Many small plants receive turned, pressed and moulded parts loose in bins, and someone lays them out by hand for the next machine. They need an enclosed automation cell in which a six-axis cobot takes the parts from bulk and sets them singly into trays.

The buyer is an integrator. It fits each cell to one customer's part and line, adds its own sensors and brackets on site, and wants to repair the arm in its own workshop for fifteen years, without depending on one arm maker. One short side stands against the customer's next machine; people work at the other three. Trays are changed by a standing person, and the floor is mopped.

The maker is a machine builder with machining, sheet metal, welding and assembly. Outside firms supply mouldings, forgings, castings, printing, extrusions, electronics and coating.

| Target | Value |
|---|---|
| Yearly volume | 20 cells |
| Cost to make | €55,000 |
| Load at the tool flange, anywhere in reach | 5 kg, of which 4 kg part |
| Tool face | ISO 9409-1-50-4-M6 |
| Parts | 25 mm across now, 45 mm later |
| Places between tray changes | 200 or more |
| Time per part | 8 s or less |
| Repeatability | ±0.1 mm |
| Tray height | 850 to 1150 mm |
| Space, doors shut, with handles and hand control | 1.8 x 1.7 m, 2.5 m high |
| Gap under the frame | 80 mm or more |
| Mass | 450 kg or less |
| Supply | 230 V single-phase, 800 W or less |
| Surroundings | 5 to 40 °C, dust, oil mist; arm IP54 |
| Guard | stops a 4 kg part at 3 m/s |
| Safety | ISO 10218-2, IEC 60204-1, ISO 13849-1 category 3; an open door halts all motion |

## Design

**What the load does to the arm**

1. With the tool down, 5 kg hangs 917 mm from the shoulder (425 + 392.2 + 99.7): 5 x 9.81 x 0.917 = 45 N m. With the tool level the part hangs at 1067 mm, and the load asks 52 N m. With the arm's own weight I estimate 112 N m, still to be tested. At its worst angle the first wrist joint has the part 269 mm from its axis (99.7 and 250 mm, square to each other): 4 x 9.81 x 0.269 = 10.6 N m, and about 1.8 for the hand. I allow 13 N m with the wrist's own weight.

**Where the arm stands**

2. The arm stands in the middle, with a tray table on each long side, a short table at one end and the feeder at the other. The farthest nest is 681 mm from the base axis; the arm reaches 927 mm with its tool down. An arm at the short-table end would need 1070 mm. An arm hung from the roof would load a hood that otherwise carries little more than doors and panes.

3. Trays lie at 970 and 1002 mm. Eight trays of 25 nests and one of 35 give 235 places. Nests are 30 mm wide on a 44 mm pitch, so a hand opened to 35 mm clears the next 25 mm part by 3 mm, or by 0.5 mm if that part lies 2.5 mm off the middle of its nest.

**A frame the integrator can add to**

4. The frame is 40 mm aluminium profile with 8 mm slots. A welded steel frame would need drilling and repainting for each site, and a jig that 20 cells a year hardly repay. Lower posts are 80 x 80, upper posts 80 x 40.

5. The hood is a separate unit above 780 mm, so tables and arm are built from the open top. Eight M6 screws hold it down. The arm's pedestal stands on a 160 x 40 beam, struts and keel, not on the 6 mm deck.

**Building the arm instead of buying it**

6. A bought arm is quicker, but ties repair to its maker. I build the arm from bought reducers, motors, bearings and encoders in our own housings. One joint layout in two sizes serves all six axes, which limits patterns, drawings and spares.

| | Large joint (3) | Small joint (3) |
|---|---|---|
| Worst load, estimated | 112 N m | 13 N m |
| Reducer, rated / peak | 67 / 150 N m | 7.8 / 28 N m |
| Motor x 100, before losses | 140 N m | 25 N m |
| Brake slips at | 180 to 220 N m | 25 to 30 N m |

7. Both reducers run over their rated torque at the worst reach. The next size up from the large one has a flange of about 140 mm, against a 120 mm housing, and the shoulder would have to lift the heavier elbow. Each drive board limits the current and so the time at full reach. To end that, the shoulder alone must take this next size, with a stronger motor (140 N m less a quarter lost in the reducer is 105), and all three wrists theirs, which keeps it to three sizes; fit, mass, power and cost are to be worked out.

8. The 3000 rpm motor gives 180°/s through 100:1. An encoder on the output reads 19 bits: 360°/524,288 at 917 mm is 0.011 mm, so its resolution does not limit repeatability.

9. The brake is a sprung pin that drops between the spokes of a wheel on a slip clutch. It is thin and takes 0.5 W to hold open. If the power fails in motion, the large one slips at up to 220 N m: over its reducer's peak of 150, but under the momentary limit of 284. A joint can sag up to 0.6° before a spoke meets the pin, about 10 mm at full reach.

10. Links plug together and are held by radial screws under a rubber band. The forearm's root uses twelve M4: 2 x 150 / (12 x 0.036) = 690 N on the most loaded one at peak bending.

**A hand for small parts now and larger ones later**

11. One gear motor drives two racks through a 17-tooth pinion, 25 mm each way, so the hand opens 50 mm. Its 3.2 N m gives 3.2 / (2 x 0.0085) = 188 N a finger. I allow 130 N after guide friction. At a friction of 0.3 the rubber pads hold 2 x 0.3 x 130 = 78 N, against 39 N for a 4 kg part.

**Doors and the way to a safe stop**

12. Double doors close front and rear, and a single door the left end. The right end, against the next machine, has a fixed pane. Panes are 5 mm polycarbonate with 4 mm of room to grow.

13. Each door has a coded two-channel switch with a lock. An open door cuts the feeder and halts the arm on its motors; after 0.5 s a relay drops two contactors in the 48 V line, with no processor in that path. At the approach speed of ISO 13855 a hand gets 1.6 m/s x 0.5 s = 0.8 m in by then, so a switch alone would not do: a sprung bolt in it holds two eyes on the door's target. The halt key stops the cell in the same two steps, and the current that draws the bolts runs through mirror contacts of both contactors, so a door comes free only when the arm has no power. If the mains fail, a 3 mm key through the gap over the door draws the bolt. It does so on a running cell too: the switch then halts the arm as for an open door, but a hand could be in first, so the key is for trained fitters only.

**Power and leads**

14. The controller is rated at 570 W and the 24 V side uses 156 W, together 726 W. That leaves 74 W of the 800 W for losses and peaks, which isn't yet shown to be enough. The 48 V leads and the bus run from board to board through the hollow joints and twist only between two grommets in each.

**Making**

- Profiles: sawn, drilled, tapped; tray tables use a 30 mm series.
- Joint housings and elbow: A356, sand-cast and then milled. 140 castings a year in four shapes pay for patterns, not for dies; milling from solid would waste most of the block.
- Tubes, shafts, cans and flanges: turned aluminium, since their fits are concentric.
- Caps and pendant shells: printed PA12. The cost aim rules out moulds for 60 caps of a size a year.
- Deck, roof, table plates and cabinet: laser-cut sheet; the cabinet is bent and welded.
- Trays: milled acetal, with holes of 8.6 on 8 mm pins.
- Bought: controller, feeder, camera, force sensor, reducers, motors, switches, hinges, feet.

**Assembly and service**

1. Load slot nuts, then join the base bars and add the feet.
2. Fit controller and wired cabinet; lower the deck with tables and feeder.
3. Build each drive on the bench, set its brake by shim, and slide it into its housing.
4. Build the arm from the base outward, plug its leads, then fit caps and hand.
5. Lower the hood; fit the roof; hang doors; add the pendant.
6. Test earth, door locks and both safety channels, set software limits, calibrate the camera.

For service, three screws free a cap and expose the drive board. Motor or brake work means taking that joint apart at the bench.

**Check against the brief**

| Target | Verdict |
|---|---|
| 20 a year | met: no process here needs more |
| Cost | not costed; served by printed caps, sand castings, profile frame and one joint layout; a priced parts list against €55,000 is due before release |
| 5 kg anywhere in reach | missed for continuous work: 112 N m against 67 rated, and 13 against 7.8; both under peak when held still, but acceleration comes on top and is to be worked out |
| Tool face | met: four M6 on 50, pilot 31.5 |
| Parts 25 and 45 mm | 25 met: nests 30; 45 met by the hand, which opens 50, but needs other trays, and its feeding is to be tested |
| 200 places | met by count for 25 mm parts, 235; met for 45 mm ones by nine trays of 25 at a 49 mm pitch, 225: with the hand turned 45° its 18 mm wide fingers clear the next part by 49 x 0.707 - 9 - 22.5 = 3 mm, and nests over 4 x 49 + 46 = 242 mm fit the 250 mm tray; the nearest nests fold the elbow to about 155°, at the 49 mm pitch 157°, close to where I expect it to touch itself, to be tested; without the eight nearest, 217 are left for 45 mm parts |
| 8 s a part | to be tested |
| ±0.1 mm | to be tested |
| Tray height | met: 970 and 1002, within 850 to 1150 |
| Space | met: about 1.62 x 1.52 m with pendant lead and handles, 2.20 m high, within 1.8 x 1.7 x 2.5 m |
| Gap below | met: 100 between the feet, 85 under their plates, against 80 |
| Mass | met by estimate: 375 of 450 kg, to be weighed |
| Supply | not shown: 726 of 800 W by rating as drawn, plus the losses of the 24 V supply; the locks' 5 x 2 = 10 W flow only while the feeder's 60 W are cut; what larger joints add is to be worked out; peaks are to be tested, as the controller's 48 V supply alone can give 576 W: its current must be limited so that the whole cell stays under 800 W |
| 5 to 40 °C, IP54 | to be tested |
| Guard impact | to be tested, also on panes aged in oil mist, which can craze polycarbonate |
| Safety standards | missed as yet: the joints' angles and speeds have no two-channel watch; door locks and two-channel stop circuit provided; to be tested |
| Own repair for 15 years | arm: its units can be changed in a workshop, as long as they stay on sale, so second sources must be settled before release; missed for the controller, which is one supplier's: its contract must disclose the interfaces, so that a second can replace it |

Other trade-offs: the joints have no hard stops, so only software keeps the arm off the panes. People stand behind these, so the controller's safety board must watch the joints' angles and speeds on two channels, and keep the arm slow enough near the panes to stop short of them. Each joint has two encoders, but one board and one bus carry both readings; how to keep them apart is to be worked out. Over the outer nests for 45 mm parts the hand has only 44.5 mm left at the doors' middle stiles: stile at 570 from the cell's middle, nest at 488, hand 37.5 in radius. With its plug turned outward, 54 from its axis, 28 mm are left. The rear left door opens to 105°, where a stay keeps it off the pendant; the others open to 180°, the left and front left ones not both at once, and the two right ones only where the next machine leaves room.

The model that follows has neither this watch nor the larger joints yet. To do next:

1. Add the watch on angles and speeds, then test the arm's stopping distance and time; holds up release.
2. Size the larger joints; holds up release.
3. Settle the controller's contract and second sources for the arm's bought units; holds up release.
4. Price the parts list against €55,000; holds up release.

design.py (build123d, millimetres) builds the pieces and their assembly, and ends with product, the parts list, where each made piece names the folder of its shop programs. Its other words: bodies: what moves as one, the first standing still; joins: how the copies of a body hold; joints: a tree, each at 0 in the pose drawn; stops: copies that meet at the end of a range; loops: pins that close a linkage; couples: gears, screws, belts and cables; cables: drawn only; order: each copy with the way it comes from, and how far; show: about six seconds of the product at work; yearly: how many are made in a year; spec: the ratings, loads, sizes and flows of such a product; drives: what moves each axis; tools: tool points with their payload; tolerances: datums, sizes and fits that matter, by piece. Part 1 of 5:

FILE: design.py
"""Enclosed cell in which a 5 kg six-axis cobot singles out bulk parts."""

import math
from collections import defaultdict
from functools import cache
from types import SimpleNamespace

from build123d import *


# ---- Frame
CELL_X, CELL_Y = 1400, 1220
GRID = 40  # profile module
FRAME_Z, DECK_Z, TOP_Z = 100, 780, 2195  # underside and top of the lower frame, top of the upper one
SIDE_X, SIDE_Y = (CELL_X - GRID) / 2, (CELL_Y - GRID) / 2  # middle of the rails
INNER_X, INNER_Y = CELL_X / 2 - GRID, CELL_Y / 2 - GRID
POST_X, POST_Y = INNER_X - GRID, INNER_Y - GRID  # inner faces of the lower posts
LOW_Z, HIGH_Z = FRAME_Z + 2 * GRID, DECK_Z - GRID  # clear height of the base
SLOT, CORE_D, ACCESS_D, NUT_END = 8, 6.8, 7, 9
FASTENER_TAB = 7.6  # goes into the narrowest slot that is extruded
SERIES = {40: SimpleNamespace(lip=4.5, wide=20, side=8, floor=11, deep=12.5, corner=4, void=(12.8, 17.6), plate=(36, 18, 2.5)),
          30: SimpleNamespace(lip=2.2, wide=16.5, side=5, floor=8.5, deep=9, corner=2, void=(10, 13.3), plate=(29, 15, 2))}
STRUT_Y = (160, -240)  # on the left side only
CENTRE_STRUT_Y, BRACE_Z = 260, 515
DECK_BEAM_X, PROP_Y = 460, 150
FLOOR_BEAM_Y = 330
DECK_T, ROOF_T, FLOOR_T, CAP_T = 6, 3, 2, 4
ROOF_SCREW_Y = (470, -20, -510)
ROOF_CHAMFER = 0.4
FOOT_PLATE_T, FOOT_D = 15, 100
GUSSET_T = 6
SILL_SCREW = 400  # from the middle of a sill

# ---- Doors and panes
DOOR_H, DOOR_GAP = 1325, 4
DOOR_Z = (DECK_Z + TOP_Z) / 2
LEAF_W, SINGLE_W = INNER_X - 1.5 * DOOR_GAP, 2 * (POST_Y - DOOR_GAP)
DOOR_OPEN, STAY_OPEN = 180, 105  # a stay stops the rear left door 12 degrees short of the pendant
STAY_PIVOT, STAY_L, STAY_W, STAY_T, STAY_PIN, STAY_BUFFER = 150, 240, 25, 3, 7.6, 16
STAY_HEAD_L, STAY_HEAD_T, STAY_HEAD_Z = 20, 2.5, 11  # the hammer head on its pin
HANG_TILT, HANG_LIFT = 3, 9  # leaning out, the door is lowered over that head
SWITCH_IN, STOP_IN, TAB_T, TAB_SEAT, BUFFER_T, STOP_FOOT = 90, 160, 7, 6, 3, 6  # switch and stops from a door's free edge
EYE_AT, EYE = 17, (4, 10, 12)  # the two eyes on a door's target, which the lock in its switch holds
HINGE_W, HINGE_H, HINGE_T, HINGE_PITCH, HINGE_STEP = 80, 48, 7, 28, 597.5
HINGE_SCREW = (GRID + DOOR_GAP) / 2
TWIN_NUT = (-HINGE_PITCH / 2, HINGE_PITCH / 2)
RAIL_STEP = (TOP_Z - DECK_Z - DOOR_H) / 2  # from the middle of a sill or top rail to that of the door's rail
HANDLE_D, HANDLE_SPAN, HANDLE_OUT, HANDLE_R, HANDLE_THREAD = 18, 200, 72, 27, 14
CRANK_FOOT, CRANK_ANGLE, CRANK_RUN = 20, 60, 27
PANE_T, PANE_CORNER, GASKET_OUT = 5, 28, 10
PANE_PLAY, BLOCK_T = 4, 1
OPENINGS = {"Leaf": (LEAF_W - 2 * GRID, DOOR_H - 2 * GRID), "Door": (SINGLE_W - 2 * GRID, DOOR_H - 2 * GRID), "Side": (2 * POST_Y, TOP_Z - DECK_Z - 2 * GRID)}

# ---- Pedestal, tables, feeder and camera
MOUNT_Z, ARM_PLATE, ARM_PLATE_T, BRIDGE_Y = 1103, 160, 20, 140
BRIDGE_Z = MOUNT_Z - ARM_PLATE_T - GRID
TABLE_GRID, TABLE_T, TABLE_LIP, TRAY_T = 30, 8, 15, 12
TABLES = {"Long": SimpleNamespace(x=1060, y=250, top=950, trays=4, nests=(5, 5), places=((0, -390), (0, 390))),
          "Short": SimpleNamespace(x=260, y=350, top=982, trays=1, nests=(5, 7), places=((-472, 0),))}
NEST_D, NEST_DEEP, NEST_PITCH, TRAY_PIN = 30, 7, 44, 115
TRAY_HOLE, TRAY_SINK, TRAY_GRIP = 8.6, 11, (80, 14, 7)  # the holes leave a warm tray room to grow between its pins
PLUNGER_AT = (-58, -160)
FEEDER_X, FEEDER_L, FEEDER_W, FEEDER_H = 130, 220, 124, 150
HOPPER_L, HOPPER_W, HOPPER_H, HOPPER_T = 180, 110, 42, 1.5
HOPPER_SLOPE, SPOUT_H, PLATFORM_L, PLATFORM_H = (112, 138), 12, 200, 24
HOPPER_Z, HOPPER_SEAT = FEEDER_H + PLATFORM_H + 4, 150  # its spout passes 4 over the platform's rim
HOPPER_SCREWS = (30, 120)
PICK_X = 400  # middle of the feeder's platform
HANGER_X, HANGER_Y, HANGER_Z, CAMERA_Z = 415, -100, 1687, 1754
CAMERA_ARM, CAMERA_PLATE_T = 120, 15
LAMP_X, LAMP_L = -290, 470

# ---- Cabinet, controller and pendant
CABINET, CABINET_DEEP, CABINET_T = 500, 285, 1.5
CABINET_AT = (330, -295, 205)  # middle of the lower rear edge
CABINET_FEET = [(x, y) for x in (-200, 200) for y in (-45, -205)]
CABINET_WINDOW, CABINET_DOOR, CABINET_GAP = 440, 18, 2
COLLAR, SEAL_W, SEAL_T = 16, 8, 3.6  # the door's flat face squeezes the foam to 2.5, inside its open corners
CABINET_HINGE, CABINET_OPEN, KNUCKLE = 255, 119.5, 25
LATCHES, BUTTON_AT, ISOLATOR_AT = ((-197, 151), (-197, -151)), (-72, 147), (55, 137)  # from the middle of the door
PANEL_HOLE, LATCH_FLATS, KEY_NOTCH, ISOLATOR_PEG = 22.3, 20.1, (3.2, 13), 18  # cut-outs to IEC 60947-5-1, and what keeps the devices from turning
CONDUIT_AT = (70, -170)
GLAND_X, GLAND_Z = (20, 70, 120, -30), 24
LOOM_D, CLIP_R, CLIP_T, CLIP_W, CLIP_REACH, LOOP_Z = 12, 8.3, 0.8, 15, 16, 260  # the door's loom, its two clips, and the bottom of its loop
PANEL, PANEL_T, PANEL_OFF, PANEL_SCREW = 420, 4, 15, 195
RAIL_Y, DUCT_Y, RAIL_SCREW = (130, -78), (27, -185), 170  # 25 free between devices and ducts, and 55 over the supply
CONTROLLER, CONTROLLER_AT, CONTROLLER_FOOT = (475, 254, 305), (337, 387), 65
CONTROLLER_SKID, SKID_Y = (160, 74), 425
PENDANT_W, PENDANT_H, PENDANT_FRONT, PENDANT_T, PENDANT_WALL = 300, 238, 12, 32, 3
PENDANT_AT, PENDANT_LEAN = (-853, 680, 913), 15  # middle of the lower front edge
SCREEN, SCREEN_Y = (260, 170), 108
SCREEN_RIM, SCREEN_TAPE = 5, 0.6  # the display's rim, and the foam tape that lets the shell grow on it
STOP_AT, POWER_AT, STOP_STROKE = (-25, 215), (21, 215), 4
PENDANT_SCREWS = [(x, y) for x in (-141, 141) for y in (18, 198)]
PENDANT_SLOT, PENDANT_WELL = (4.4, 3.6), 7
PENDANT_RIBS, ENABLE_AT = (-110, -55, 55, 110), (-130, 120)
PENDANT_MOUNT, STUD_D = [(x, 185) for x in PENDANT_RIBS[1:3]], 8  # the two studs that it hangs by
BRACKET_REACH, CRADLE_FROM, CRADLE_TOP, CRADLE_FLARE, PENDANT_LIFT = 200, 30, 205, 6, 32
HOOK_AT, HOOK_D, HOOK_L, HANK_DROP = (GRID / 2 - INNER_X, CELL_Y / 2, 690), 38, 32, 480
BRACKET_T, BRACKET_SCREW_Z = 6, (795, 850, 905)
BRACKET_Z, BRACKET_FLANGE = (723, 920), (40, 130)
PEG_AT = ((-771, 796), (-764, 979))

# ---- Arm
SHOULDER_Z, UPPER_ARM, FOREARM, WRIST_OFFSET, WRIST_LENGTH, TOOL_LENGTH = 162.5, 425, 392.2, 133.3, 99.7, 99.6
SHOULDER_OFFSET, ELBOW_OFFSET = 137.8, 68
BASE_ANGLE, UPPER_ANGLE, FORE_ANGLE = -5, 124.5, -5
BASE_D, BASE_PCD, BASE_PAD = 149, 132, 22
BASE_PIN, BASE_PIN_HOLE, BASE_PIN_SLOT = 63, 8.03, 13
ARM_SOCKET_R, ARM_SOCKET_Z, ARM_SOCKET_ANGLE, ARM_SOCKET_SEAT = 66, -60, 50, 32  # at the back of the base; the spot face takes a 19 socket spanner
ARM_PLUG_L, ARM_CABLE_R, ARM_CABLE_HOLE = 50, 165, 28
UPPER_TUBE_D, UPPER_TUBE_BORE, UPPER_FLARE, FLARE_BLEND = 86, 80, 24, 9
FORE_TUBE_D, FORE_TUBE_BORE, FORE_COLLAR = 75, 70, 2
TUBE_PIN_Z, TUBE_PIN_ANGLE = 12, 270
PIN_D, PIN_L, PIN_TIGHT = 4, 8, 3.98
PIN_SLOT, RING_PIN_SLOT, PIN_SLOT_DEEP = (5, 4.02), (4, 3), 4.5  # radial slots for the pins that clock a flange, so that its pilot alone centres it
TOOL_FACE_D, TOOL_PCD, TOOL_PILOT = 63, 50, 31.5  # ISO 9409-1-50-4-M6
CAP_SCREW_ANGLES, POST_ANGLES, BRAKE_ANGLE, LEAD_ANGLE = (50, 180, 310), (90, 210, 330), 150, 288
CAP_WALL, CAP_SEAM, BOARD_T, TALL_STANDOFF = 2.5, 0.5, 1.6, 10
GASKET_T, GASKET_GAP = 3, 2.05
STAR_SPOKES, WAVES, WAVE_GAP, SHIM_T = 6, 4, 1.7, 0.3
SOLENOID_FOOT, SOLENOID_H, ARMATURE_STOP, BRAKE_PIN_TOP = 5, 12, 6, 15
ROTOR_BEARING_W, O_RING, O_GROOVE = 7, 1.5, (2, 1.25)  # cord, and width and depth of its groove
PILOT_DEEP, OUTPUT_PROUD = 3.5, 4  # the flange's recess, and how far the reducer's output stands out of its case
TUBE_BEARING_W, ENCODER_H, ENCODER_HUB, TUBE_STEP, TUBE_FLAT, TUBE_FLOAT = 4, 9.2, 4.2, 0.5, 0.2, 0.8
GROMMET_GRIP, GROMMET_LIP, GROMMET_TIGHT, GROMMET_FLAT, LINER_T = 6, 0.8, 0.15, 0.6, 0.25
CHAIN_R, BOARD_CLOCK, OUTLET_CLOCK, CHAIN_SWAY = 2.4, 120, 330, 240  # the chain's three leads: their circle, where the first lies in each grommet, and their loose lay between
FIT, SPIGOT_FIT, BOND = 0.02, 0.02, 0.05  # off the radius: pilot, spigot of a link (the screws draw its socket down on it), bond line
CAST_STOCK, SOCKET_SPARE, LEAD_HOLE, LEAD_NOTCH = 2, 0.9, 8, 8
RATIO = 100
# Sockets of the drive boards: from pins to mouth, pitch of the leads, and their height over the board. 9 stay free in front for the plugs' shells, which are left off
XT30, MEGA_FIT, MICRO_FIT, PICO_LOCK, JST_SH = (13, 5, 2.6), (18.5, 2.85, 7), (9, 3, 2.3), (3, 1.5, 1), (0, 1, 5)
PLUG_PEG, BUS_D = {MEGA_FIT: 10.05, MICRO_FIT: 4.32}, 1.5  # from the pins to the peg


def joint_sizes(**given):
    """A joint's sizes and the levels that follow from them: z along its axis toward the cap, from the axis of its side branch."""
    j = SimpleNamespace(**given)
    j.inner = j.r - j.wall
    j.skirt = j.gear_d / 2 + 0.25
    j.seat = j.gear_out - j.out
    j.ledge = j.seat + 3
    j.can = j.gear_body / 2 + 2
    j.input = j.gear_l - 1 - j.out
    j.gear_in = j.seat - j.input
    j.stack_z = j.input + 3
    j.bearing_z = j.stack_z + j.stack + j.winding + j.air
    j.can_top = j.bearing_z + ROTOR_BEARING_W + 1
    j.disc_z, j.star_z = j.can_top - 0.5, j.can_top + 0.5
    j.hub = j.wave[1] / 2 - 0.15
    j.stroke = j.star_t + 0.5
    j.groove_z = j.bearing_z + ROTOR_BEARING_W / 2
    j.reader_z = j.can_top + j.standoff
    j.board_z = j.reader_z + BOARD_T + TALL_STANDOFF
    j.funnel = 1.8 * j.strand
    j.tube_l = j.reader_z + ENCODER_H + j.out + j.neck
    j.dowel_angle = 180 / j.gear_n
    j.rim = Plane((0, 0, j.rim_z)).rotated((0, -j.rim_slant, 0))
    j.bosses = [(x := j.boss_at * math.cos(math.radians(a)), j.boss_at * math.sin(math.radians(a)), j.rim_z + x * math.tan(math.radians(j.rim_slant)) - 2) for a in CAP_SCREW_ANGLES]
    return j


LARGE = joint_sizes(
    name="Large", r=60, wall=4, out=63, branch=SHOULDER_OFFSET - 63, branch_r=58, blend=4, top=68, crown=6, rim_z=45.5, rim_slant=14,
    neck=12, neck_r=56.5, band=111.4, spigot=50, radial=12, radial_m=4, radial_l=12, boss_at=51.5, boss_r=4.2, cap_m=3,
    gear_d=115, gear_t=9, gear_pcd=102, gear_n=12, gear_m=4, gear_screw=20, gear_body=90, gear_depth=27.5, gear_out=21, gear_l=55.5,
    gear_bore=29, gear_shaft=35, out_d=76, out_pcd=57, out_screw=12, in_d=42, in_pcd=35.5, rated=67, peak=150,
    motor_d=85, stack=13, winding=5.5, gap_d=63, rotor_bore=51, motor_rim=2.2, poles=16, air=4, bearing=(50, 65), rotor_screw=40,
    star=(32, 38.5), star_t=2, pin_at=35.5, pin_d=4, armature_d=6, solenoid_d=16, pull=2.4, pin_spring=0.6, foot_angle=15,
    post_at=42, standoff=8, ring=(21, 27), wave=(51.6, 43.5, 0.8), wave_free=2.7, wave_force=380,
    tube=(25, 22), tube_bearing=32, board_hole=14, strand=2, lead=2, sleeve=8,
    plugs={"tube": (-30, 0, 0, XT30), "branch": (20, 18, 0, XT30), "motor": (16, -13, 270, MEGA_FIT), "tube bus": (26, 3, 0, JST_SH), "branch bus": (38, 3, 0, JST_SH),
           "brake": (-32, 23, 180, PICO_LOCK), "encoder": (-2, -38, 270, JST_SH)})
SMALL = joint_sizes(
    name="Small", r=39, wall=3.5, out=51, branch=WRIST_LENGTH - 51, branch_r=37.5, blend=2, top=55, crown=7, rim_z=27, rim_slant=17,
    neck=8.5, neck_r=36, band=70.4, spigot=32, radial=8, radial_m=3, radial_l=10, boss_at=32.4, boss_r=2.9, cap_m=2.5,
    gear_d=74, gear_t=7, gear_pcd=64, gear_n=8, gear_m=3, gear_screw=16, gear_body=54, gear_depth=26, gear_out=19, gear_l=52.5,
    gear_bore=14, gear_shaft=18, out_d=45, out_pcd=34, out_screw=8, in_d=27, in_pcd=20.5, rated=7.8, peak=28,
    motor_d=50, stack=8, winding=4, gap_d=35, rotor_bore=26, motor_rim=1.6, poles=20, air=1, bearing=(25, 37), rotor_screw=30,
    star=(19.3, 23), star_t=1.5, pin_at=21.3, pin_d=3, armature_d=4, solenoid_d=9.6, pull=1.4, pin_spring=0.35, foot_angle=19,
    post_at=26, standoff=6, ring=(13.3, 16), wave=(34.6, 29, 0.4), wave_free=2.5, wave_force=85,
    tube=(12, 10), tube_bearing=18, board_hole=10, strand=1.6, lead=1.1, sleeve=5,
    plugs={"tube": (-23.5, 0, 0, MICRO_FIT), "branch": (0, 13.5, 0, XT30), "motor": (10, -10.5, 270, MICRO_FIT), "tube bus": (12.5, 0, 90, JST_SH), "branch bus": (22.5, 0, 90, JST_SH),
           "brake": (-17, 14, 180, PICO_LOCK), "encoder": (-3, -22, 270, JST_SH)})
# The socket at the forearm's root carries the elbow's whole torque: 690 N on each screw at the peak
ROOT = SimpleNamespace(**vars(SMALL) | dict(name="Elbow", neck=20, radial=12, radial_m=4))
LONG_BRANCH = WRIST_OFFSET - (SHOULDER_OFFSET - LARGE.out - ELBOW_OFFSET) - SMALL.out
ELBOW_END = ELBOW_OFFSET + ROOT.neck
BASE_H = SHOULDER_Z - LARGE.out
TOOL_H = TOOL_LENGTH - SMALL.out
TOOL_SOCKET_Z, TOOL_SOCKET_ANGLE, TOOL_PLUG_OUT, TOOL_PLUG_L = -14.5, 255, 11.5, 16
TOOL_FLANGE_T, TOOL_PROUD, TOOL_RECESS = 12, 5, 6.2
SENSOR_H, SENSOR_WEB, SENSOR_HUB, SENSOR_RING, SENSOR_BOSS, SENSOR_TOP = 12, 4, 17, (23, 31), 7, 24
SENSOR_Z, SENSOR_SEAT, HUB_SCREW_R, RING_SCREW_R = TOOL_FLANGE_T - TOOL_H, 6.5, 12, 27
TOOL_SEAL_R, TOOL_SEAL_W = 34.5, 3.5
UPPER_TUBE_L = UPPER_ARM - 2 * (LARGE.branch + UPPER_FLARE)
FORE_TUBE_L = FOREARM - ELBOW_END - SMALL.branch - 2 * FORE_COLLAR

# ---- Gripper: z from the tool face toward the finger tips
GRIPPER_D, WAIST_D, HEAD_D, COUPLING_T, COUPLING_SPIGOT = 75, 52, 68, 18, 33
COUPLING_SEAT, COUPLING_TOP, COUPLING_FLOOR, COUPLING_LEAD_Z, CONTACTS_R = 10, 26, 6, 9.5, 8
MOTOR_Z, RACK_Z, COVER_Z, COVER_T, TIP_Z = 79, 85, 96, 3, 150
STROKE, MODULE, TEETH = 25, 1, 17
PITCH_R = MODULE * TEETH / 2
RACK_X, RACK_Y = (-29, 4), (PITCH_R - MODULE, 18)
FINGER_SCREWS, FINGER_FOOT = ((-9.5, 13), (-2.5, 13)), (-13, 1)
FINGER_W, FINGER_T, FOOT_W, FOOT_H, FINGER_LIFT = 18, 11, 6, 12, 5
PAD_L, PAD_T, PAD_PROUD, PAD_LIP, PAD_VEE = 20, 3, 0.8, 2, (10, 1.2)
RELIEF_W, RELIEF_DEEP, RELIEF_Z = 12, PAD_VEE[1] + 1, 20
PAD_Z = TIP_Z - COVER_Z - PAD_LIP - PAD_L
MOTOR_L, MOTOR_SCREW_X = 66, 14

CLEARANCE = {2.5: 2.9, 3: 3.4, 4: 4.5, 5: 5.5, 6: 6.6, 8: 9}
PITCH = {2.5: 0.45, 3: 0.5, 4: 0.7, 5: 0.8, 6: 1, 8: 1.25, 16: 2}
CAP_HEAD, BUTTON_HEAD = {2.5: 4.5, 3: 5.5, 4: 7, 5: 8.5, 6: 10, 8: 13}, {4: 7.6, 5: 9.5, 6: 10.5, 8: 14}
CAP_KEY, FLAT_KEY = {2.5: 2, 3: 2.5, 4: 3, 5: 4, 6: 5, 8: 6}, {3: 2, 4: 2.5, 5: 3, 6: 4, 8: 5}
SET_KEY = {2.5: 1.3, 6: 3}
SUNK_HEAD = 2.24  # ISO 10642, times the thread
X, Y, Z = Vector(1, 0, 0), Vector(0, 1, 0), Vector(0, 0, 1)
UP, DOWN = (Align.CENTER, Align.CENTER, Align.MIN), (Align.CENTER, Align.CENTER, Align.MAX)
CUT = Mode.SUBTRACT


# ======== Drawing aids
def at(origin=(0, 0, 0), z=Z, x=None):
    """A place with its z and x axes."""
    return Plane(origin, x or (Y if abs(Vector(z).normalized().X) > 0.9 else X), z).location


def way(place, axis=Z):
    return (place * Pos(axis)).position - place.position


def polar(r, degrees):
    return r * math.cos(math.radians(degrees)), r * math.sin(math.radians(degrees))


def circle_of(r, count, start=0):
    return [polar(r, start + 360 * k / count) for k in range(count)]


def grid_of(x, y):
    return [(i * x, k * y) for i in (-1, 1) for k in (-1, 1)]


def outward(r, z, degrees):
    """A place on a cylinder, with its z pointing out."""
    return at((*polar(r, degrees), z), (*polar(1, degrees), 0), Z)


def outline(points):
    """A face from its corners; a third number rounds that corner, or chamfers it if negative."""
    spots, edges, ends = [Vector(*p[:2]) for p in points], [], []
    for k, p in enumerate(spots):
        size = points[k][2] if len(points[k]) > 2 else 0
        back, on = (spots[k - 1] - p).normalized(), (spots[(k + 1) % len(spots)] - p).normalized()
        half = math.radians(back.get_angle(on)) / 2
        leg = size / math.tan(half) if size > 0 else -size
        ends.append((p + back * leg, p + on * leg, p + (back + on).normalized() * (size / math.sin(half) - size) if size > 0 else None))
    for k, (first, last, middle) in enumerate(ends):
        if (first - ends[k - 1][1]).length > 1e-6:
            edges.append(Edge.make_line(ends[k - 1][1], first))
        if (last - first).length > 1e-6:
            edges.append(Edge.make_line(first, last) if middle is None else Edge.make_three_point_arc(first, middle, last))
    face = Face(Wire(edges))
    return face if face.normal_at().Z > 0 else -face


def turned(points):
    """A body of revolution about z, from (radius, z) corners."""
    with BuildPart() as body:
        revolve(Plane.XZ * outline(points), Axis.Z)
    return body.part


def ring_profile(inner, outer, low, high, edge=0):
    return [(inner, low, -edge), (outer, low, -edge), (outer, high, -edge), (inner, high, -edge)]


def ring(*sizes):
    return turned(ring_profile(*sizes))


def sunk_hole(m, deep, above=0):
    """The room of a countersunk screw whose head ends at z = 0."""
    head, hole = SUNK_HEAD * m / 2, CLEARANCE[m] / 2
    return turned([(0, above), (head + above, above), (hole, hole - head), (hole, -deep), (0, -deep)])


def radial_places(j):
    """The countersunk screws round a socket whose mouth is at z = 0 and looks along +z."""
    return [outward(j.neck_r - 0.2, 0.4 - j.neck / 2, (k + 0.5) * 360 / j.radial) for k in range(j.radial)]


def radial_holes(j, socket=Location()):
    return [socket * place * sunk_hole(j.radial_m, j.neck_r - j.spigot + 1, 0.3) for place in radial_places(j)]


def radial_threads(j):
    return [place * Pos(0, 0, -j.radial_l - 1) * Solid.make_cylinder(j.radial_m / 2, j.radial_l) for place in radial_places(j)]


def socket_corners(j):
    """The mouth of a socket, from its bore to the shoulder behind the band."""
    return [(j.spigot, 0, -0.5), (j.neck_r, 0), (j.neck_r, -j.neck)]


def branch_socket(length):
    return at((length, 0, 0), X, Y)


# ======== Joint modules
def housing_tee(j):
    """Barrel and side branch with the blend between them, before their ends are cut."""
    with BuildPart() as tee:
        Cylinder(j.r, 4 * j.r, rotation=(0, 0, 180))
        with Locations(branch_socket(0)):
            Cylinder(j.branch_r, 3 * j.r, align=UP)
        fillet(tee.edges(Select.NEW), j.blend)
    return tee.part


def housing_room(j, branch, stock=0, past=1):
    """The hollow of a housing: barrel with the reducer's ledge and three screw bosses, and the side branch."""
    lead, low = (0 if stock else -0.5), 1 - j.out
    skirt = [(j.inner, j.ledge - stock), (j.inner, low - past)] if stock else [(j.skirt, j.ledge), (j.skirt, low + 0.5), (j.skirt + 0.5 + past, low - past)]
    ledge_top, wide, cored, floor = j.ledge + 3 * j.gear_m, j.branch_r - j.wall, j.spigot - CAST_STOCK, branch - j.neck - SOCKET_SPARE
    mouth = [(cored, branch + past)] if stock else [(cored, floor), (j.spigot, floor), (j.spigot, branch - 0.5), (j.spigot + 0.5 + past, branch + past)]
    with BuildPart() as room:
        add(branch_socket(0) * turned([(0, 0), (wide, 0), (wide, branch - j.neck - 8), (cored, branch - j.neck - 8 + wide - cored), *mouth, (0, branch + past)]))
        with Locations((0, 0, ledge_top)):
            Cylinder(j.r - 0.1, j.out, align=DOWN, rotation=(0, 0, 180), mode=CUT)
        add(Rot(0, 0, 180) * turned([(0, j.top + past), (j.inner, j.top + past), (j.inner, ledge_top, 2), (j.can - stock, ledge_top), (j.can - stock, j.ledge - stock, lead), *skirt, (0, low - past)]))
        for angle, (_, _, z) in zip(CAP_SCREW_ANGLES, j.bosses):
            with BuildSketch(Plane.XY.offset(z + 1).rotated((0, 0, angle))):
                SlotCenterPoint((j.boss_at + 2, 0), (j.boss_at, 0), 2 * j.boss_r)
            extrude(amount=-12, mode=CUT)
    return room.part


def make_housing(j, branch):
    with BuildPart() as housing:
        add(housing_tee(j))
        split(bisect_by=Plane.XY.offset(1 - j.out))
        for end in (j.rim, Plane.YZ.offset(branch - j.neck)):
            split(bisect_by=end, keep=Keep.BOTTOM)
        with Locations(branch_socket(branch)):
            Cylinder(j.neck_r, j.neck, align=DOWN)
        add(housing_room(j, branch), mode=CUT)
        add(radial_holes(j, branch_socket(branch)), mode=CUT)
        with Locations([(*p, j.ledge) for p in circle_of(j.gear_pcd / 2, j.gear_n)]):
            Cylinder(j.gear_m / 2, 3 * j.gear_m, align=UP, mode=CUT)
        with BuildSketch(Plane.XY.offset(j.ledge).rotated((0, 0, LEAD_ANGLE))):  # the motor's leads pass the ledge here as the drive goes in
            SlotCenterPoint((j.can - 2, 0), (j.can + 2, 0), LEAD_NOTCH)
        extrude(amount=3 * j.gear_m + 2.5, mode=CUT)
        with Locations(j.bosses):
            Cylinder(j.cap_m / 2, 6, align=DOWN, mode=CUT)
            Cylinder(j.boss_r + 0.1, 2, align=UP, mode=CUT)  # spot faces for the cap's feet
    return housing.part


def make_cap(j):
    """The blue lid; its rim slants away from the side branch. Printed at this yearly number."""
    with BuildPart() as cap:
        add(turned([(0, 0), (j.r, 0), (j.r, j.top, j.crown), (0, j.top)]))
        add(turned([(0, 0), (j.r - CAP_WALL, 0), (j.r - CAP_WALL, j.top - CAP_WALL, j.crown - CAP_WALL), (0, j.top - CAP_WALL)]), mode=CUT)
        add(ring(j.r - CAP_SEAM, j.r + 1, j.top - j.crown - 3 * CAP_SEAM, j.top - j.crown - CAP_SEAM), mode=CUT)  # seam between crown and skirt
        with Locations([(x, y, 0) for x, y, _ in j.bosses]):
            Cylinder(CAP_HEAD[j.cap_m] / 2 + 1.4, j.top - CAP_WALL + 0.8, align=UP)
        split(bisect_by=j.rim.offset(GASKET_GAP))
        with Locations(j.bosses):  # feet that centre the cap in the housing and limit the gasket's squeeze
            Cylinder(j.boss_r - 0.2, 6, align=UP)
            Cylinder(CLEARANCE[j.cap_m] / 2, 7, align=UP, mode=CUT)
            with Locations((0, 0, 7)):
                Cylinder(CAP_HEAD[j.cap_m] / 2 + 0.3, j.top, align=UP, mode=CUT)
    return cap.part


def make_cap_gasket(j):
    stretch = 1 / math.cos(math.radians(j.rim_slant))
    with BuildPart() as gasket:
        with BuildSketch():
            Ellipse((j.r - 0.2) * stretch, j.r - 0.2)
            Ellipse(j.inner * stretch, j.inner, mode=CUT)
        extrude(amount=GASKET_T)
    return gasket.part


def motor_can_profile(j):
    body, stator, bearing = j.gear_body / 2 + FIT, j.motor_d / 2 + FIT, (j.bearing[1] + FIT) / 2
    step, shoulder, room = j.seat + j.gear_depth + 0.5, j.stack_z + j.stack, j.motor_d / 2 - j.motor_rim + 0.6
    return [(body, j.seat, -0.5), (j.gear_d / 2, j.seat), (j.gear_d / 2, j.ledge, -0.5), (j.can - FIT, j.ledge), (j.can - FIT, j.ledge + 12), (j.can - 0.5, j.ledge + 14),
            (j.can - 0.5, j.can_top, -0.3), (bearing, j.can_top, -0.5), (bearing, j.bearing_z),
            (room, j.bearing_z), (room, shoulder), (stator, shoulder), (stator, step, -0.5), (body, step)]


def solenoid_screws(j):
    return [polar(j.post_at, BRAKE_ANGLE + side * j.foot_angle) for side in (-1, 1)]


def lead_hole(j):
    return outward(j.can - 0.5, j.bearing_z - 2.6, LEAD_ANGLE)


def make_motor_can(j):
    """Centres on the reducer, and carries stator, brake and boards. The reducer alone locates the rotor along its axis: the rotor bearing's outer ring slides in a plain bore."""
    with BuildPart() as can:
        add(turned(motor_can_profile(j)))
        with Locations((0, 0, j.groove_z)):
            Cylinder(j.bearing[1] / 2 + O_GROOVE[1], O_GROOVE[0], mode=CUT)
        with Locations([(*p, j.seat) for p in circle_of(j.gear_pcd / 2, j.gear_n)]):
            Cylinder(CLEARANCE[j.gear_m] / 2, 3, align=UP, mode=CUT)
        with Locations([(*p, j.can_top) for p in [polar(j.post_at, a) for a in POST_ANGLES] + solenoid_screws(j)]):
            Cylinder(2.5 / 2, 4.8, align=DOWN, mode=CUT)
        with Locations(lead_hole(j)):
            add(turned([(0, 1), (j.sleeve / 2, 1), (j.sleeve / 2, -LEAD_HOLE), (0, -LEAD_HOLE - 0.3 * j.sleeve)]), mode=CUT)  # with the drill's point
    return can.part


def make_creep_ring(j):
    """An O-ring, squeezed by 16 %, that keeps the floating outer ring from creeping round in the can"""
    with BuildPart() as cord:
        Torus((j.bearing[1] + O_GROOVE[1]) / 2, O_RING / 2)
    return cord.part


def make_sleeve(hole, bore, length):
    """Lines a hole that a cable passes."""
    return ring(bore / 2, 1.03 * hole / 2, -length, 0)


def rotor_shaft_profile(j):
    bore, seat, journal, pilot = j.gear_bore / 2, j.rotor_bore / 2 - FIT, j.bearing[0] / 2 + 0.005, j.in_d / 2 + FIT
    return [(pilot, j.input - 3, -0.3), (seat + 2, j.input - 3), (seat + 2, j.input + 1), (seat, j.input + 1), (seat, j.bearing_z), (journal, j.bearing_z),
            (journal, j.disc_z, -0.3), (bore, j.disc_z), (bore, j.input), (pilot, j.input)]


def make_rotor_shaft(j):
    with BuildPart() as shaft:
        add(turned(rotor_shaft_profile(j)))
        with PolarLocations(j.in_pcd / 2, 6):
            Hole(3.2 / 2)
    return shaft.part


def make_brake_star(j):
    """A parking brake: the solenoid's pin drops between its spokes once the motor has stopped the joint. If the power fails in motion, it slips between bronze disc
    and wave washer. These run greased: at a friction of 0.1 it holds 1.9 N m (small: 0.27), 1.7 (2.1) times the 1.12 N m (0.124) that weight and payload ask
    with no help from the reducer. The shim is picked on the bench for a slip at 1.8 to 2.2 N m (0.25 to 0.3), under the reducer's momentary 284 N m (54) at the joint."""
    root, tip = j.star
    with BuildPart() as star:
        with BuildSketch():
            with PolarLocations(root, STAR_SPOKES):
                Rectangle(2 * (tip - root) + 2, 1.5 * j.pin_d)
            Circle(tip, mode=Mode.INTERSECT)
            Circle(root)
            Circle(j.hub + 0.15, mode=CUT)
        extrude(amount=j.star_t)
    return star.part


def make_brake_disc(j):
    """The star's friction face; it also keeps the bearing on the shaft."""
    with BuildPart() as disc:
        with BuildSketch():
            Circle(j.bearing[1] / 2 - 2)
            Circle(j.gear_bore / 2, mode=CUT)
            with PolarLocations(j.in_pcd / 2, 6):
                Circle(3.2 / 2, mode=CUT)
        extrude(amount=j.star_z - j.disc_z)
    return disc.part


def make_wave_washer(j):
    """Its waves are drawn 0.1 into the faces that they press."""
    outer, inner, t = j.wave
    rise = (WAVE_GAP + 0.2 - t) / 2
    edge = lambda d: Edge.make_spline([(*polar(d / 2, a), rise - 0.1 + polar(rise, WAVES * a)[0]) for a in range(0, 360, 9)], periodic=True)
    with BuildPart() as washer:
        extrude(Face.make_surface_from_curves(edge(inner), edge(outer)), t, dir=Z)
    return washer.part


def make_brake_shim(j):
    """Its thickness sets the wave washer's force"""
    return ring(j.wave[1] / 2, j.ring[1], 0, SHIM_T)


def output_flange_profile(j):
    tube, spigot, collar, pilot, clear = j.tube[0] / 2 + BOND, j.spigot - SPIGOT_FIT, j.spigot + 2, j.out_d / 2 + FIT, j.gear_body / 2 + 1
    return [(tube, -j.neck, -0.5), (spigot, -j.neck, -0.5), (spigot, 0), (collar, 0), (collar, 6.5, -0.5), (clear, 6.5), (clear, PILOT_DEEP), (pilot, PILOT_DEEP, -0.5), (pilot, 0),
            (j.gear_shaft / 2 + 1, 0), (j.gear_shaft / 2 + 1, -1.5), (tube, -1.5)]


def output_seat(j):
    """How far under the reducer's output face the heads of its screws bear."""
    return j.out_screw - 1.5 * j.gear_m + 0.6


def pin_slot(point, size):
    """A slot about that point, which runs toward the axis."""
    x, y = point
    with BuildSketch() as slot:
        with Locations(point):
            SlotOverall(*size, math.degrees(math.atan2(y, x)))
    return slot.sketch


def make_output_flange(j):
    """Centred on the reducer's output by its recess, and screwed to it; its spigot goes into the next link's socket, and the seal runs on its collar."""
    with BuildPart() as flange:
        add(turned(output_flange_profile(j)))
        with Locations([at((*p, -j.neck), -Z) for p in circle_of(j.out_pcd / 2, j.gear_n)]):
            CounterBoreHole(CLEARANCE[j.gear_m] / 2, j.gear_m, j.neck - output_seat(j), j.neck)
        extrude(pin_slot(polar(j.out_pcd / 2, j.dowel_angle), PIN_SLOT), -PIN_SLOT_DEEP, mode=CUT)
        add(radial_threads(j), mode=CUT)
    return flange.part


def cable_tube_profile(j):
    bore, end = j.tube[1] / 2, j.tube[0] / 2 - 0.005
    seat, journal = j.neck - 1.5, j.tube_l - ENCODER_H - TUBE_FLOAT
    return [(bore, 0, -0.3), (end, 0, -0.3), (end, seat), (end + TUBE_STEP, seat), (end + TUBE_STEP, journal), (end, journal), (end, j.tube_l, -0.3), (bore, j.tube_l, -0.3)]


def make_cable_tube(j):
    """One shoulder stands on the output flange; the other stays clear of the reader's bearing, which slides to its own place on the journal.
    The output encoder's set screw bears on the flat."""
    with BuildPart() as tube:
        add(turned(cable_tube_profile(j)))
        with Locations((TUBE_FLAT - j.tube[0] / 2 - 1, 0, j.tube_l)):
            Box(2, j.tube[0], ENCODER_HUB, align=DOWN, mode=CUT)
    return tube.part


def chain_spots(clock):
    return circle_of(CHAIN_R, 3, clock)


def chain_holes(j, clock):
    """A grommet's holes for 48 V, return and bus pair, a tenth smaller than these leads; the slits that they are laid in by are left off"""
    with BuildSketch() as holes:
        for spot, d in zip(chain_spots(clock), (j.strand, j.strand, BUS_D)):
            with Locations(spot):
                Circle(0.9 * d / 2)
    return holes.sketch


def board_hole(j, tight=0):
    """Its flat keeps the grommet from turning."""
    r = j.board_hole / 2 + tight
    with BuildSketch() as hole:
        Circle(r)
        with Locations((r, 0)):
            Rectangle(2 * GROMMET_FLAT, 2 * r, mode=CUT)
        fillet(hole.vertices(), 1.5)
    return hole.sketch


def make_board_grommet(j):
    """Holds the chain's leads still in the board, whose top is at z = 0: they bend over its mouth, and leave its nose inside the cable tube, clear of both edges"""
    r, mouth, floor = j.board_hole / 2, CHAIN_R + 0.6 * j.strand, -j.funnel
    with BuildPart() as grommet:
        add(turned([(0, 0), (r + GROMMET_LIP, 0), (r + GROMMET_LIP, GROMMET_LIP, 0.4), (0, GROMMET_LIP)]))
        extrude(board_hole(j, GROMMET_TIGHT), -BOARD_T)
        add(turned([(0, -BOARD_T), (r + 0.5, -BOARD_T), (r - 1, -2 * BOARD_T), (r - 1, floor - GROMMET_GRIP, -0.3), (0, floor - GROMMET_GRIP)]))
        add(turned([(0, floor), (mouth, floor), (r - 1.1, GROMMET_LIP, 1), (r + 1, GROMMET_LIP), (r + 1, 2), (0, 2)]), mode=CUT)
        extrude(chain_holes(j, BOARD_CLOCK), floor - GROMMET_GRIP, mode=CUT)
    return grommet.part


def make_tube_liner(j):
    """The slack leads slide on it as they twist; its flared end is caught between the tube and the grommet's collar"""
    bore, outer, flare = j.tube[1] / 2 - LINER_T, j.tube[1] / 2 + 2 * FIT, j.tube[0] / 2
    return turned([(bore, -LINER_T), (flare, -LINER_T), (flare, 0), (outer, 0), (outer, j.tube_l), (bore, j.tube_l)])


def make_tube_grommet(j):
    """Holds the chain's leads in the cable tube's turning end, and wedges the liner there"""
    plug, collar = j.tube[1] / 2 - LINER_T + GROMMET_TIGHT, j.tube[0] / 2
    with BuildPart() as grommet:
        add(turned([(0, -GROMMET_LIP), (collar, -GROMMET_LIP), (collar, 0), (plug, 0), (plug, GROMMET_GRIP, -0.8), (0, GROMMET_GRIP)]))
        extrude(chain_holes(j, OUTLET_CLOCK), GROMMET_GRIP, both=True, mode=CUT)
    return grommet.part


def make_drive_board(j):
    centre = board_hole(j)
    with BuildPart() as board:
        with BuildSketch():
            Circle(j.can - 1)
            with Locations([polar(j.post_at, a) for a in POST_ANGLES]):
                Circle(3.5)
                Circle(2.7 / 2, mode=CUT)
            add(centre, mode=CUT)
            with Locations([Vector(x, y) + polar(PLUG_PEG[kind], facing) for x, y, facing, kind in j.plugs.values() if kind in PLUG_PEG]):
                Circle(3 / 2, mode=CUT)
        extrude(amount=BOARD_T)
    return board.part


def make_reducer_body(j):
    """The reducer's three parts share this origin: the flange seats on z = 0, and the output looks up."""
    body, out, bore, cover = j.gear_body / 2, j.out_d / 2 + 0.45, j.gear_shaft / 2 + 0.45, -0.8 * j.gear_depth
    with BuildPart() as case:
        add(turned([(bore, -j.gear_depth), (body, -j.gear_depth, -0.8), (body, 0), (j.gear_d / 2, 0), (j.gear_d / 2, j.gear_t), (body, j.gear_t),
                    (body, j.gear_out - OUTPUT_PROUD, -0.8), (out, j.gear_out - OUTPUT_PROUD), (out, 2), (bore, 2)]))
        add(ring(body - 0.4, body + 1, cover, cover + 0.5), mode=CUT)
        with PolarLocations(j.gear_pcd / 2, j.gear_n):
            Hole((j.gear_m + 0.5) / 2)
        with Locations((0, 0, -j.gear_depth)), PolarLocations(0.43 * j.gear_body, 6, 30):
            Cylinder(0.035 * j.gear_body, 4, mode=CUT)
    return case.part


def make_reducer_output(j):
    """Flexspline and inner ring of the crossed roller bearing."""
    bore, seal = j.gear_shaft / 2 + 0.45, j.gear_shaft / 2 + 2.5
    with BuildPart() as disc:
        add(turned([(bore, 2.3), (j.out_d / 2, 2.3, -0.5), (j.out_d / 2, j.gear_out, -0.5), (seal, j.gear_out), (seal, j.gear_out - 1), (bore, j.gear_out - 1)]))
        with Locations((0, 0, j.gear_out)), PolarLocations(j.out_pcd / 2, j.gear_n):
            Hole(j.gear_m / 2, 1.5 * j.gear_m)
        with Locations((*polar(j.out_pcd / 2, -j.dowel_angle), j.gear_out)):
            Hole(PIN_TIGHT / 2, PIN_L / 2)
    return disc.part


def make_wave_generator(j):
    bore, shaft, top, collar = j.gear_bore / 2, j.gear_shaft / 2, j.gear_out + 1, -j.gear_depth - 0.4
    with BuildPart() as generator:
        add(turned([(bore, j.gear_in), (j.in_d / 2, j.gear_in), (j.in_d / 2, collar), (shaft, collar), (shaft, top, -0.5), (bore, top, -0.5)]))
        with Locations((0, 0, j.gear_in)), PolarLocations(j.in_pcd / 2, 6):
            Cylinder(3 / 2, 9, mode=CUT)
    return generator.part


def make_stator(j):
    """Lamination stack with the end turns of its 18 coils."""
    inner, outer = j.gap_d / 2 + 1.3, j.motor_d / 2 - j.motor_rim - 0.3
    with BuildPart() as stator:
        add(ring(j.gap_d / 2, j.motor_d / 2, 0, j.stack, 0.4))
        with Locations((0, 0, j.stack / 2)), PolarLocations((inner + outer) / 2, 18):
            Box(outer - inner, 0.31 * inner, j.stack + 2 * j.winding)
    return stator.part


def make_rotor(j):
    outer = j.gap_d / 2 - 0.6
    with BuildPart() as rotor:
        add(ring(j.rotor_bore / 2, outer, -2, j.stack + 2, 0.4))
        with Locations((0, 0, j.stack / 2)), PolarLocations(outer, j.poles):
            Box(3, 0.5, j.stack + 4, mode=CUT)  # between the magnets
    return rotor.part


def make_bearing_ring(bore, outside, wide, outer):
    race = bore / 2 + min(1.9, (outside - bore) / 6)
    return ring(race + 0.05, outside / 2, 0, wide, 0.2) if outer else ring(bore / 2, race, 0, wide, 0.2)


def make_brake_solenoid(j):
    """Coil on a foot just outside the star's tips; drawn about the joint's axis. Its 48 ohms take the whole 48 V for 30 ms: 1290 ampere-turns (small: 1220),
    which pull 2.4 N (1.4) at the open gap, half of what ideal iron would, against a spring of 0.6 N (0.35), and over 3 N from half the stroke on.
    The motor first eases the star off the pin; pulses of a tenth then hold the pin up with 0.5 W."""
    with BuildPart() as solenoid:
        with BuildSketch():
            SlotArc(Edge.make_circle(j.post_at + 0.1, start_angle=-j.foot_angle, end_angle=j.foot_angle), 4.8)
        extrude(amount=SOLENOID_FOOT)
        with Locations((j.pin_at, 0, SOLENOID_FOOT - 0.8)):
            Cylinder(j.solenoid_d / 2, SOLENOID_H, align=UP)
        with Locations((j.pin_at, 0, 0)):
            Cylinder(j.pin_d / 2 + 0.04, ARMATURE_STOP, align=UP, mode=CUT)
        with Locations((j.pin_at, 0, ARMATURE_STOP)):
            Cylinder(j.armature_d / 2 + 0.04, BRAKE_PIN_TOP - ARMATURE_STOP, align=UP, mode=CUT)
        with Locations([polar(j.post_at, side * j.foot_angle) for side in (-1, 1)]):
            Hole(2.7 / 2)
    return solenoid.part


def make_brake_pin(j):
    tip, shoulder = j.star_z - j.can_top + j.stroke, ARMATURE_STOP + j.stroke
    with BuildPart() as pin, Locations((j.pin_at, 0)):
        add(turned([(0, tip), (j.pin_d / 2, tip, -0.3), (j.pin_d / 2, shoulder), (j.armature_d / 2, shoulder), (j.armature_d / 2, BRAKE_PIN_TOP), (0, BRAKE_PIN_TOP)]))
    return pin.part


def make_motor_encoder(j):
    """Its steel hub is screwed to the rotor, centres the brake's star, and backs the wave washer and its shim with its flange."""
    bore, pocket, floor, top = j.gear_bore / 2, (j.in_pcd + CAP_HEAD[3]) / 2 + 0.15, j.star_z + j.star_t, j.reader_z - 0.5
    back = floor + WAVE_GAP + SHIM_T
    with BuildPart() as encoder:
        add(turned([(bore, j.star_z), (j.hub, j.star_z, -0.3), (j.hub, back), (j.ring[1], back), (j.ring[1], top), (pocket, top), (pocket, floor), (bore, floor)]))
        with PolarLocations(j.in_pcd / 2, 6):
            Cylinder(3.2 / 2, floor, align=UP, mode=CUT)
    return encoder.part


def encoder_screw(j):
    """The outer end of the output encoder's set screw, from the reader's underside."""
    return outward(j.tube[0] / 2 - TUBE_FLAT + 4, ENCODER_H - ENCODER_HUB / 2, 180)


def make_output_encoder(j):
    """Laid on the inner ring of the reader's bearing once that has found its place, which sets its gap of 0.5.
    Its set screw is only snug, and thread-locked; with it loose, the joint comes apart."""
    bore, rim, low, web = j.tube[0] / 2 + 0.005, j.tube_bearing / 2 + 2, BOARD_T + 0.5, ENCODER_H - ENCODER_HUB
    with BuildPart() as encoder:
        add(turned([(bore, TUBE_BEARING_W), (bore + 0.7, TUBE_BEARING_W), (bore + 0.7, web), (rim, web), (rim, low), (j.ring[0], low), (j.ring[0], web + 1),
                    (bore + 4, web + 1), (bore + 4, ENCODER_H), (bore, ENCODER_H)]))
        with Locations(encoder_screw(j)):
            Hole(2.5 / 2, 5)
    return encoder.part


def make_encoder_reader(j):
    """Reads the rotor's ring below it, and the output's ring above it by two opposed heads, which cancel its run-out. Its hub takes the cable tube's bearing."""
    seat = j.tube_bearing / 2 + FIT
    with BuildPart() as reader:
        with BuildSketch():
            Circle(j.ring[1])
            for angle in POST_ANGLES:
                SlotCenterPoint(polar(j.post_at - 7, angle), polar(j.post_at, angle), 5)
            with Locations((0, -j.ring[1])):
                Rectangle(10, 12)
            with Locations([polar(j.post_at, a) for a in POST_ANGLES]):
                Circle(2.7 / 2, mode=CUT)
            Circle(seat, mode=CUT)
        extrude(amount=BOARD_T)
        add(ring(seat, seat + 1.5, 0, TUBE_BEARING_W))
        add(ring(seat - 0.8, seat + 1.5, TUBE_BEARING_W, TUBE_BEARING_W + 0.5))
        with Locations((0, -j.ring[1] - 3.5, BOARD_T)):
            Box(8, 4, 2.9, align=UP)  # its socket
    return reader.part


def make_joint_seal(j):
    """Its lip is 0.2 tight on the flange's collar, and its case 0.15 in the housing."""
    lip, case = j.spigot + 1.8, j.skirt + 0.15
    return turned([(lip, 1.5), (case, 1.5), (case, 6), (case - 1, 6), (case - 1, 2.7), (lip + 1, 2.7), (lip + 0.8, 5), (lip, 5)])


def make_band(j):
    """Stretched over the screws of a socket."""
    return turned([(j.band / 2, -j.neck), (j.branch_r + 0.3, -j.neck, -0.3), (j.branch_r + 0.3, 0, -0.3), (j.band / 2, 0)])


def make_standoff(length):
    with BuildPart() as standoff:
        with BuildSketch():
            RegularPolygon(2.25, 6, major_radius=False, rotation=30)
        extrude(amount=length)
        Cylinder(2.5 / 2, 4.2, align=DOWN)
        with Locations((0, 0, length)):
            Hole(2.5 / 2, 4.5)
    return standoff.part


# ======== Links
ARM_SOCKET = outward(ARM_SOCKET_R, ARM_SOCKET_Z, ARM_SOCKET_ANGLE)


def base_profile():
    """z = 0 is the mouth of its socket."""
    return [(LARGE.spigot, -BASE_H, -0.5), *socket_corners(LARGE), (LARGE.branch_r + 0.5, -LARGE.neck), (BASE_D / 2, 14 - BASE_H, 30), (BASE_D / 2, -BASE_H, -0.5)]


def make_base():
    with BuildPart() as base:
        add(turned(base_profile()))
        with BuildSketch(Plane.XY.offset(BASE_PAD - BASE_H)):
            with PolarLocations(BASE_PCD / 2 + 10, 4):
                SlotCenterToCenter(20, 16)
        extrude(amount=BASE_H, mode=CUT)
        with Locations((0, 0, -BASE_H)):
            with PolarLocations(BASE_PCD / 2, 4):
                Cylinder(8.5 / 2, BASE_PAD, align=UP, mode=CUT)
        with BuildSketch(Plane.XY.offset(-BASE_H).rotated((0, 0, 30))):  # a hole and a slot for the two pins
            with Locations((BASE_PIN, 0)):
                Circle(BASE_PIN_HOLE / 2)
            with Locations((-BASE_PIN, 0)):
                SlotOverall(BASE_PIN_SLOT, BASE_PIN_HOLE)
        extrude(amount=10, mode=CUT)
        add(radial_holes(LARGE), mode=CUT)
        with Locations(ARM_SOCKET):
            Cylinder(ARM_SOCKET_SEAT / 2, 10, align=UP, mode=CUT)
            Cylinder(16 / 2, 20, align=DOWN, mode=CUT)
    return base.part


def upper_tube_end_profile():
    spigot, plug, neck = LARGE.spigot - SPIGOT_FIT, UPPER_TUBE_BORE / 2 - BOND, LARGE.neck
    return [(spigot - 6, -neck), (spigot, -neck, -0.5), (spigot, 0), (LARGE.neck_r - 0.5, 0), (LARGE.neck_r - 0.5, 0.6), (LARGE.branch_r, 0.6), (LARGE.branch_r, 9, 10),
            (UPPER_TUBE_D / 2, UPPER_FLARE - 6, FLARE_BLEND), (UPPER_TUBE_D / 2, UPPER_FLARE), (plug, UPPER_FLARE), (plug, UPPER_FLARE + 25, -0.8), (plug - 3, UPPER_FLARE + 25), (plug - 3, 12), (spigot - 6, 5)]

def fore_tube_end_profile(j):
    spigot, plug, neck = j.spigot - SPIGOT_FIT, FORE_TUBE_BORE / 2 - BOND, j.neck
    return [(spigot - 6, -neck), (spigot, -neck, -0.5), (spigot, 0), (j.neck_r - 0.5, 0), (j.neck_r - 0.5, 0.6), (FORE_TUBE_D / 2, 0.6), (FORE_TUBE_D / 2, FORE_COLLAR), (plug, FORE_COLLAR),
            (plug, FORE_COLLAR + 22, -0.8), (plug - 2.5, FORE_COLLAR + 22), (plug - 2.5, 6), (spigot - 6, 0)]


def tube_pin(d, z):
    return outward(d / 2, z, TUBE_PIN_ANGLE)


def tube_pins(d, length):
    return [tube_pin(d, z) for z in (TUBE_PIN_Z, length - TUBE_PIN_Z)]


def make_tube_end(j, profile, bore, collar):
    """Bonded into a link's tube, clocked there by a dowel, and screwed into a socket."""
    with BuildPart() as end:
        add(turned(profile))
        add(radial_threads(j), mode=CUT)
        with Locations(tube_pin(bore, collar + TUBE_PIN_Z)):
            Hole(PIN_TIGHT / 2, PIN_L)
    return end.part


def make_link_tube(d, bore, length):
    with BuildPart() as tube:
        add(ring(bore / 2, d / 2, 0, length, 0.3))
        with Locations(tube_pins(d, length)):
            Hole(PIN_TIGHT / 2, PIN_L)
    return tube.part


ELBOW_SOCKET = at((ELBOW_END, 0, -ELBOW_OFFSET), X, Y)


def elbow_bend(wall=0):
    """A quarter bend that narrows from the large socket to the forearm's tube."""
    sections = []
    for angle in range(0, 91, 15):
        eased = (angle / 90) ** 2 * (3 - angle / 45)
        across, down = polar(1, angle)
        reach = ELBOW_OFFSET - LARGE.neck * eased
        plane = Plane((ELBOW_OFFSET - reach * across, 0, -LARGE.neck - reach * down), (across, 0, down), (down, 0, -across))
        sections.append(Face(Wire.make_circle(LARGE.branch_r + (SMALL.branch_r - LARGE.branch_r) * eased - wall, plane)))
    with BuildPart() as bend:
        loft(sections)
    return bend.part


ELBOW_WALL = 4.5


def make_elbow():
    with BuildPart() as elbow:
        add(elbow_bend())
        add(elbow_bend(ELBOW_WALL), mode=CUT)
        for j, socket in ((LARGE, Location()), (ROOT, ELBOW_SOCKET)):
            add(socket * turned([(j.spigot, -j.neck), *socket_corners(j)]))
            add(radial_holes(j, socket), mode=CUT)
    return elbow.part


TOOL_SOCKET = outward(SMALL.branch_r, TOOL_SOCKET_Z, TOOL_SOCKET_ANGLE)
HUB_SCREWS, HUB_PIN = circle_of(HUB_SCREW_R, 6), polar(HUB_SCREW_R + 2, 30)
RING_SCREWS, RING_PIN = circle_of(RING_SCREW_R, 8, 22.5), polar(RING_SCREW_R, 180)


def sensor_housing_profile():
    r, web, mouth = SMALL.spigot, SENSOR_Z + SENSOR_H, TOOL_PROUD - TOOL_H
    return [(SENSOR_BOSS, web, -0.5), (SENSOR_BOSS, web + SENSOR_WEB), (r, web + SENSOR_WEB), *socket_corners(SMALL), (SMALL.branch_r, -SMALL.neck), (SMALL.branch_r, mouth, 1.5),
            (TOOL_SEAL_R, mouth, -0.3), (TOOL_SEAL_R, mouth + TOOL_SEAL_W), (r, mouth + TOOL_SEAL_W), (r, web)]


def make_sensor_housing():
    """Its web carries the hub of the force sensor; its skirt stands 0.5 clear of the tool flange."""
    with BuildPart() as housing:
        add(turned(sensor_housing_profile()))
        with Locations(HUB_SCREWS):
            Hole(CLEARANCE[4] / 2)
        with Locations(HUB_PIN):
            Hole(3 / 2)
        with Locations(TOOL_SOCKET):
            Cylinder(8 / 2, 14, mode=CUT)
        add(radial_holes(SMALL), mode=CUT)
    return housing.part


def tool_flange_profile():
    pilot = SENSOR_RING[0] - FIT
    return [(0, -TOOL_H), (TOOL_FACE_D / 2, -TOOL_H, -0.5), (TOOL_FACE_D / 2, SENSOR_Z, -0.5), (pilot, SENSOR_Z), (pilot, SENSOR_Z + 1.5, -0.3), (0, SENSOR_Z + 1.5)]


def make_tool_flange():
    """Face to ISO 9409-1-50-4-M6. It hangs on the force sensor's outer ring alone."""
    with BuildPart() as flange:
        add(turned(tool_flange_profile()))
        with Locations((0, 0, -TOOL_H)):
            add(turned([(0, 0), (TOOL_PILOT / 2 + 0.5, 0), (TOOL_PILOT / 2, 0.5), (TOOL_PILOT / 2, TOOL_RECESS), (0, TOOL_RECESS)]), mode=CUT)
            with PolarLocations(TOOL_PCD / 2, 4, 45):
                Cylinder(6 / 2, 7.6, align=UP, mode=CUT)
            with Locations((TOOL_PCD / 2, 0)):
                Cylinder(6.02 / 2, 7, align=UP, mode=CUT)
        with Locations([(*p, SENSOR_Z) for p in RING_SCREWS]):
            Hole(3 / 2, 6.5)
        extrude(Pos(0, 0, SENSOR_Z) * pin_slot(RING_PIN, RING_PIN_SLOT), -PIN_SLOT_DEEP, mode=CUT)
    return flange.part


def make_force_sensor():
    """Every load of the tool passes from its outer ring through four gauged spokes to its hub, which also holds the tool's 24 V converter and I/O"""
    inner, outer = SENSOR_RING
    with BuildPart() as sensor:
        add(ring(inner, outer, 0, SENSOR_H - 1.5, 0.3))
        add(turned([(0, 2.5), (SENSOR_HUB, 2.5), (SENSOR_HUB, SENSOR_H), (SENSOR_BOSS - FIT, SENSOR_H), (SENSOR_BOSS - FIT, SENSOR_TOP, -0.5), (0, SENSOR_TOP)]))
        with Locations((0, 0, SENSOR_H / 2)), PolarLocations((SENSOR_HUB + inner) / 2, 4):
            Box(inner - SENSOR_HUB + 2, 5, 6)
        with Locations([(*p, SENSOR_H) for p in RING_SCREWS]):
            CounterBoreHole(CLEARANCE[3] / 2, 3, SENSOR_H - SENSOR_SEAT)
        with Locations([(*p, SENSOR_H) for p in HUB_SCREWS]):
            Hole(4 / 2, 7.5)
        with Locations((*HUB_PIN, SENSOR_H), (*RING_PIN, 0)):  # its locating pins
            Cylinder(3 / 2 - 0.01, 6)
    return sensor.part


def make_tool_seal():
    """A soft lip on the tool flange, which takes no load past the sensor."""
    lip, case = TOOL_FACE_D / 2 - 0.15, TOOL_SEAL_R + 0.15
    return turned([(lip, 0.5), (case, 0.5), (case, TOOL_SEAL_W), (case - 1, TOOL_SEAL_W), (case - 1, 1.3), (lip + 1, 1.3), (lip + 0.8, 3), (lip, 3)])


def make_tool_plug():
    """Angled, with its lead toward -x."""
    with BuildPart() as plug:
        add(turned([(4, 2), (5, 2), (5, TOOL_PLUG_OUT + 5, 2), (0, TOOL_PLUG_OUT + 5), (0, 6), (4, 6)]))
        with Locations(at((0, 0, TOOL_PLUG_OUT), -X)):
            Cylinder(3.5, TOOL_PLUG_L, align=UP)
    return plug.part


def make_arm_plug():
    return turned([(8, 4), (10.5, 4, -0.5), (10.5, 18), (9.5, 18), (9.5, 38), (6, ARM_PLUG_L), (0, ARM_PLUG_L), (0, 12), (8, 12)])


def make_panel_socket(m, shank):
    with BuildPart() as socket:
        Cylinder(m / 2, shank, align=DOWN)
        with BuildSketch():
            RegularPolygon(round(1.2 * m) / 2, 6, major_radius=False)
        extrude(amount=m / 4)
        Cylinder(m / 2, 0.7 * m, align=UP)
        with Locations((0, 0, 0.7 * m)):
            Hole(0.35 * m, 0.4 * m)
    return socket.part


# ======== Gripper
BODY_SCREWS = [outward(GRIPPER_D / 2 - 0.2, COUPLING_T + 4.2, 90 * k) for k in range(4)]
COVER_SCREWS = grid_of(13, 25)
COUPLING_LEAD = outward(GRIPPER_D / 2, COUPLING_LEAD_Z, -TOOL_SOCKET_ANGLE)


def coupling_profile():
    pilot, spigot = TOOL_PILOT / 2 - FIT, COUPLING_SPIGOT - FIT
    return [(6, -3), (pilot, -3, -0.5), (pilot, 0), (GRIPPER_D / 2, 0, -2), (GRIPPER_D / 2, COUPLING_T), (spigot, COUPLING_T), (spigot, COUPLING_TOP, -0.5), (17, COUPLING_TOP),
            (17, COUPLING_FLOOR), (6, COUPLING_FLOOR)]


def make_coupling():
    with BuildPart() as coupling:
        add(turned(coupling_profile()))
        with Locations((0, 0, COUPLING_TOP)), PolarLocations(TOOL_PCD / 2, 4, 45):
            CounterBoreHole(CLEARANCE[6] / 2, 5.5, COUPLING_TOP - COUPLING_SEAT)
        with Locations((TOOL_PCD / 2, 0)):
            Cylinder(5.98 / 2, 6, align=UP, mode=CUT)
        with Locations(BODY_SCREWS):
            Cylinder(3 / 2, 11, align=DOWN, mode=CUT)
        with Locations(COUPLING_LEAD):
            Hole(SMALL.sleeve / 2, 22)
    return coupling.part


def make_gripper_contacts():
    """Its sprung pins meet the pads on the motor's back, so the gripper draws off its coupling without a lead."""
    return turned([(0, 0), (6 - BOND, 0, -0.5), (6 - BOND, COUPLING_FLOOR), (CONTACTS_R, COUPLING_FLOOR), (CONTACTS_R, 12), (4, 12), (4, MOTOR_Z - MOTOR_L), (0, MOTOR_Z - MOTOR_L)])
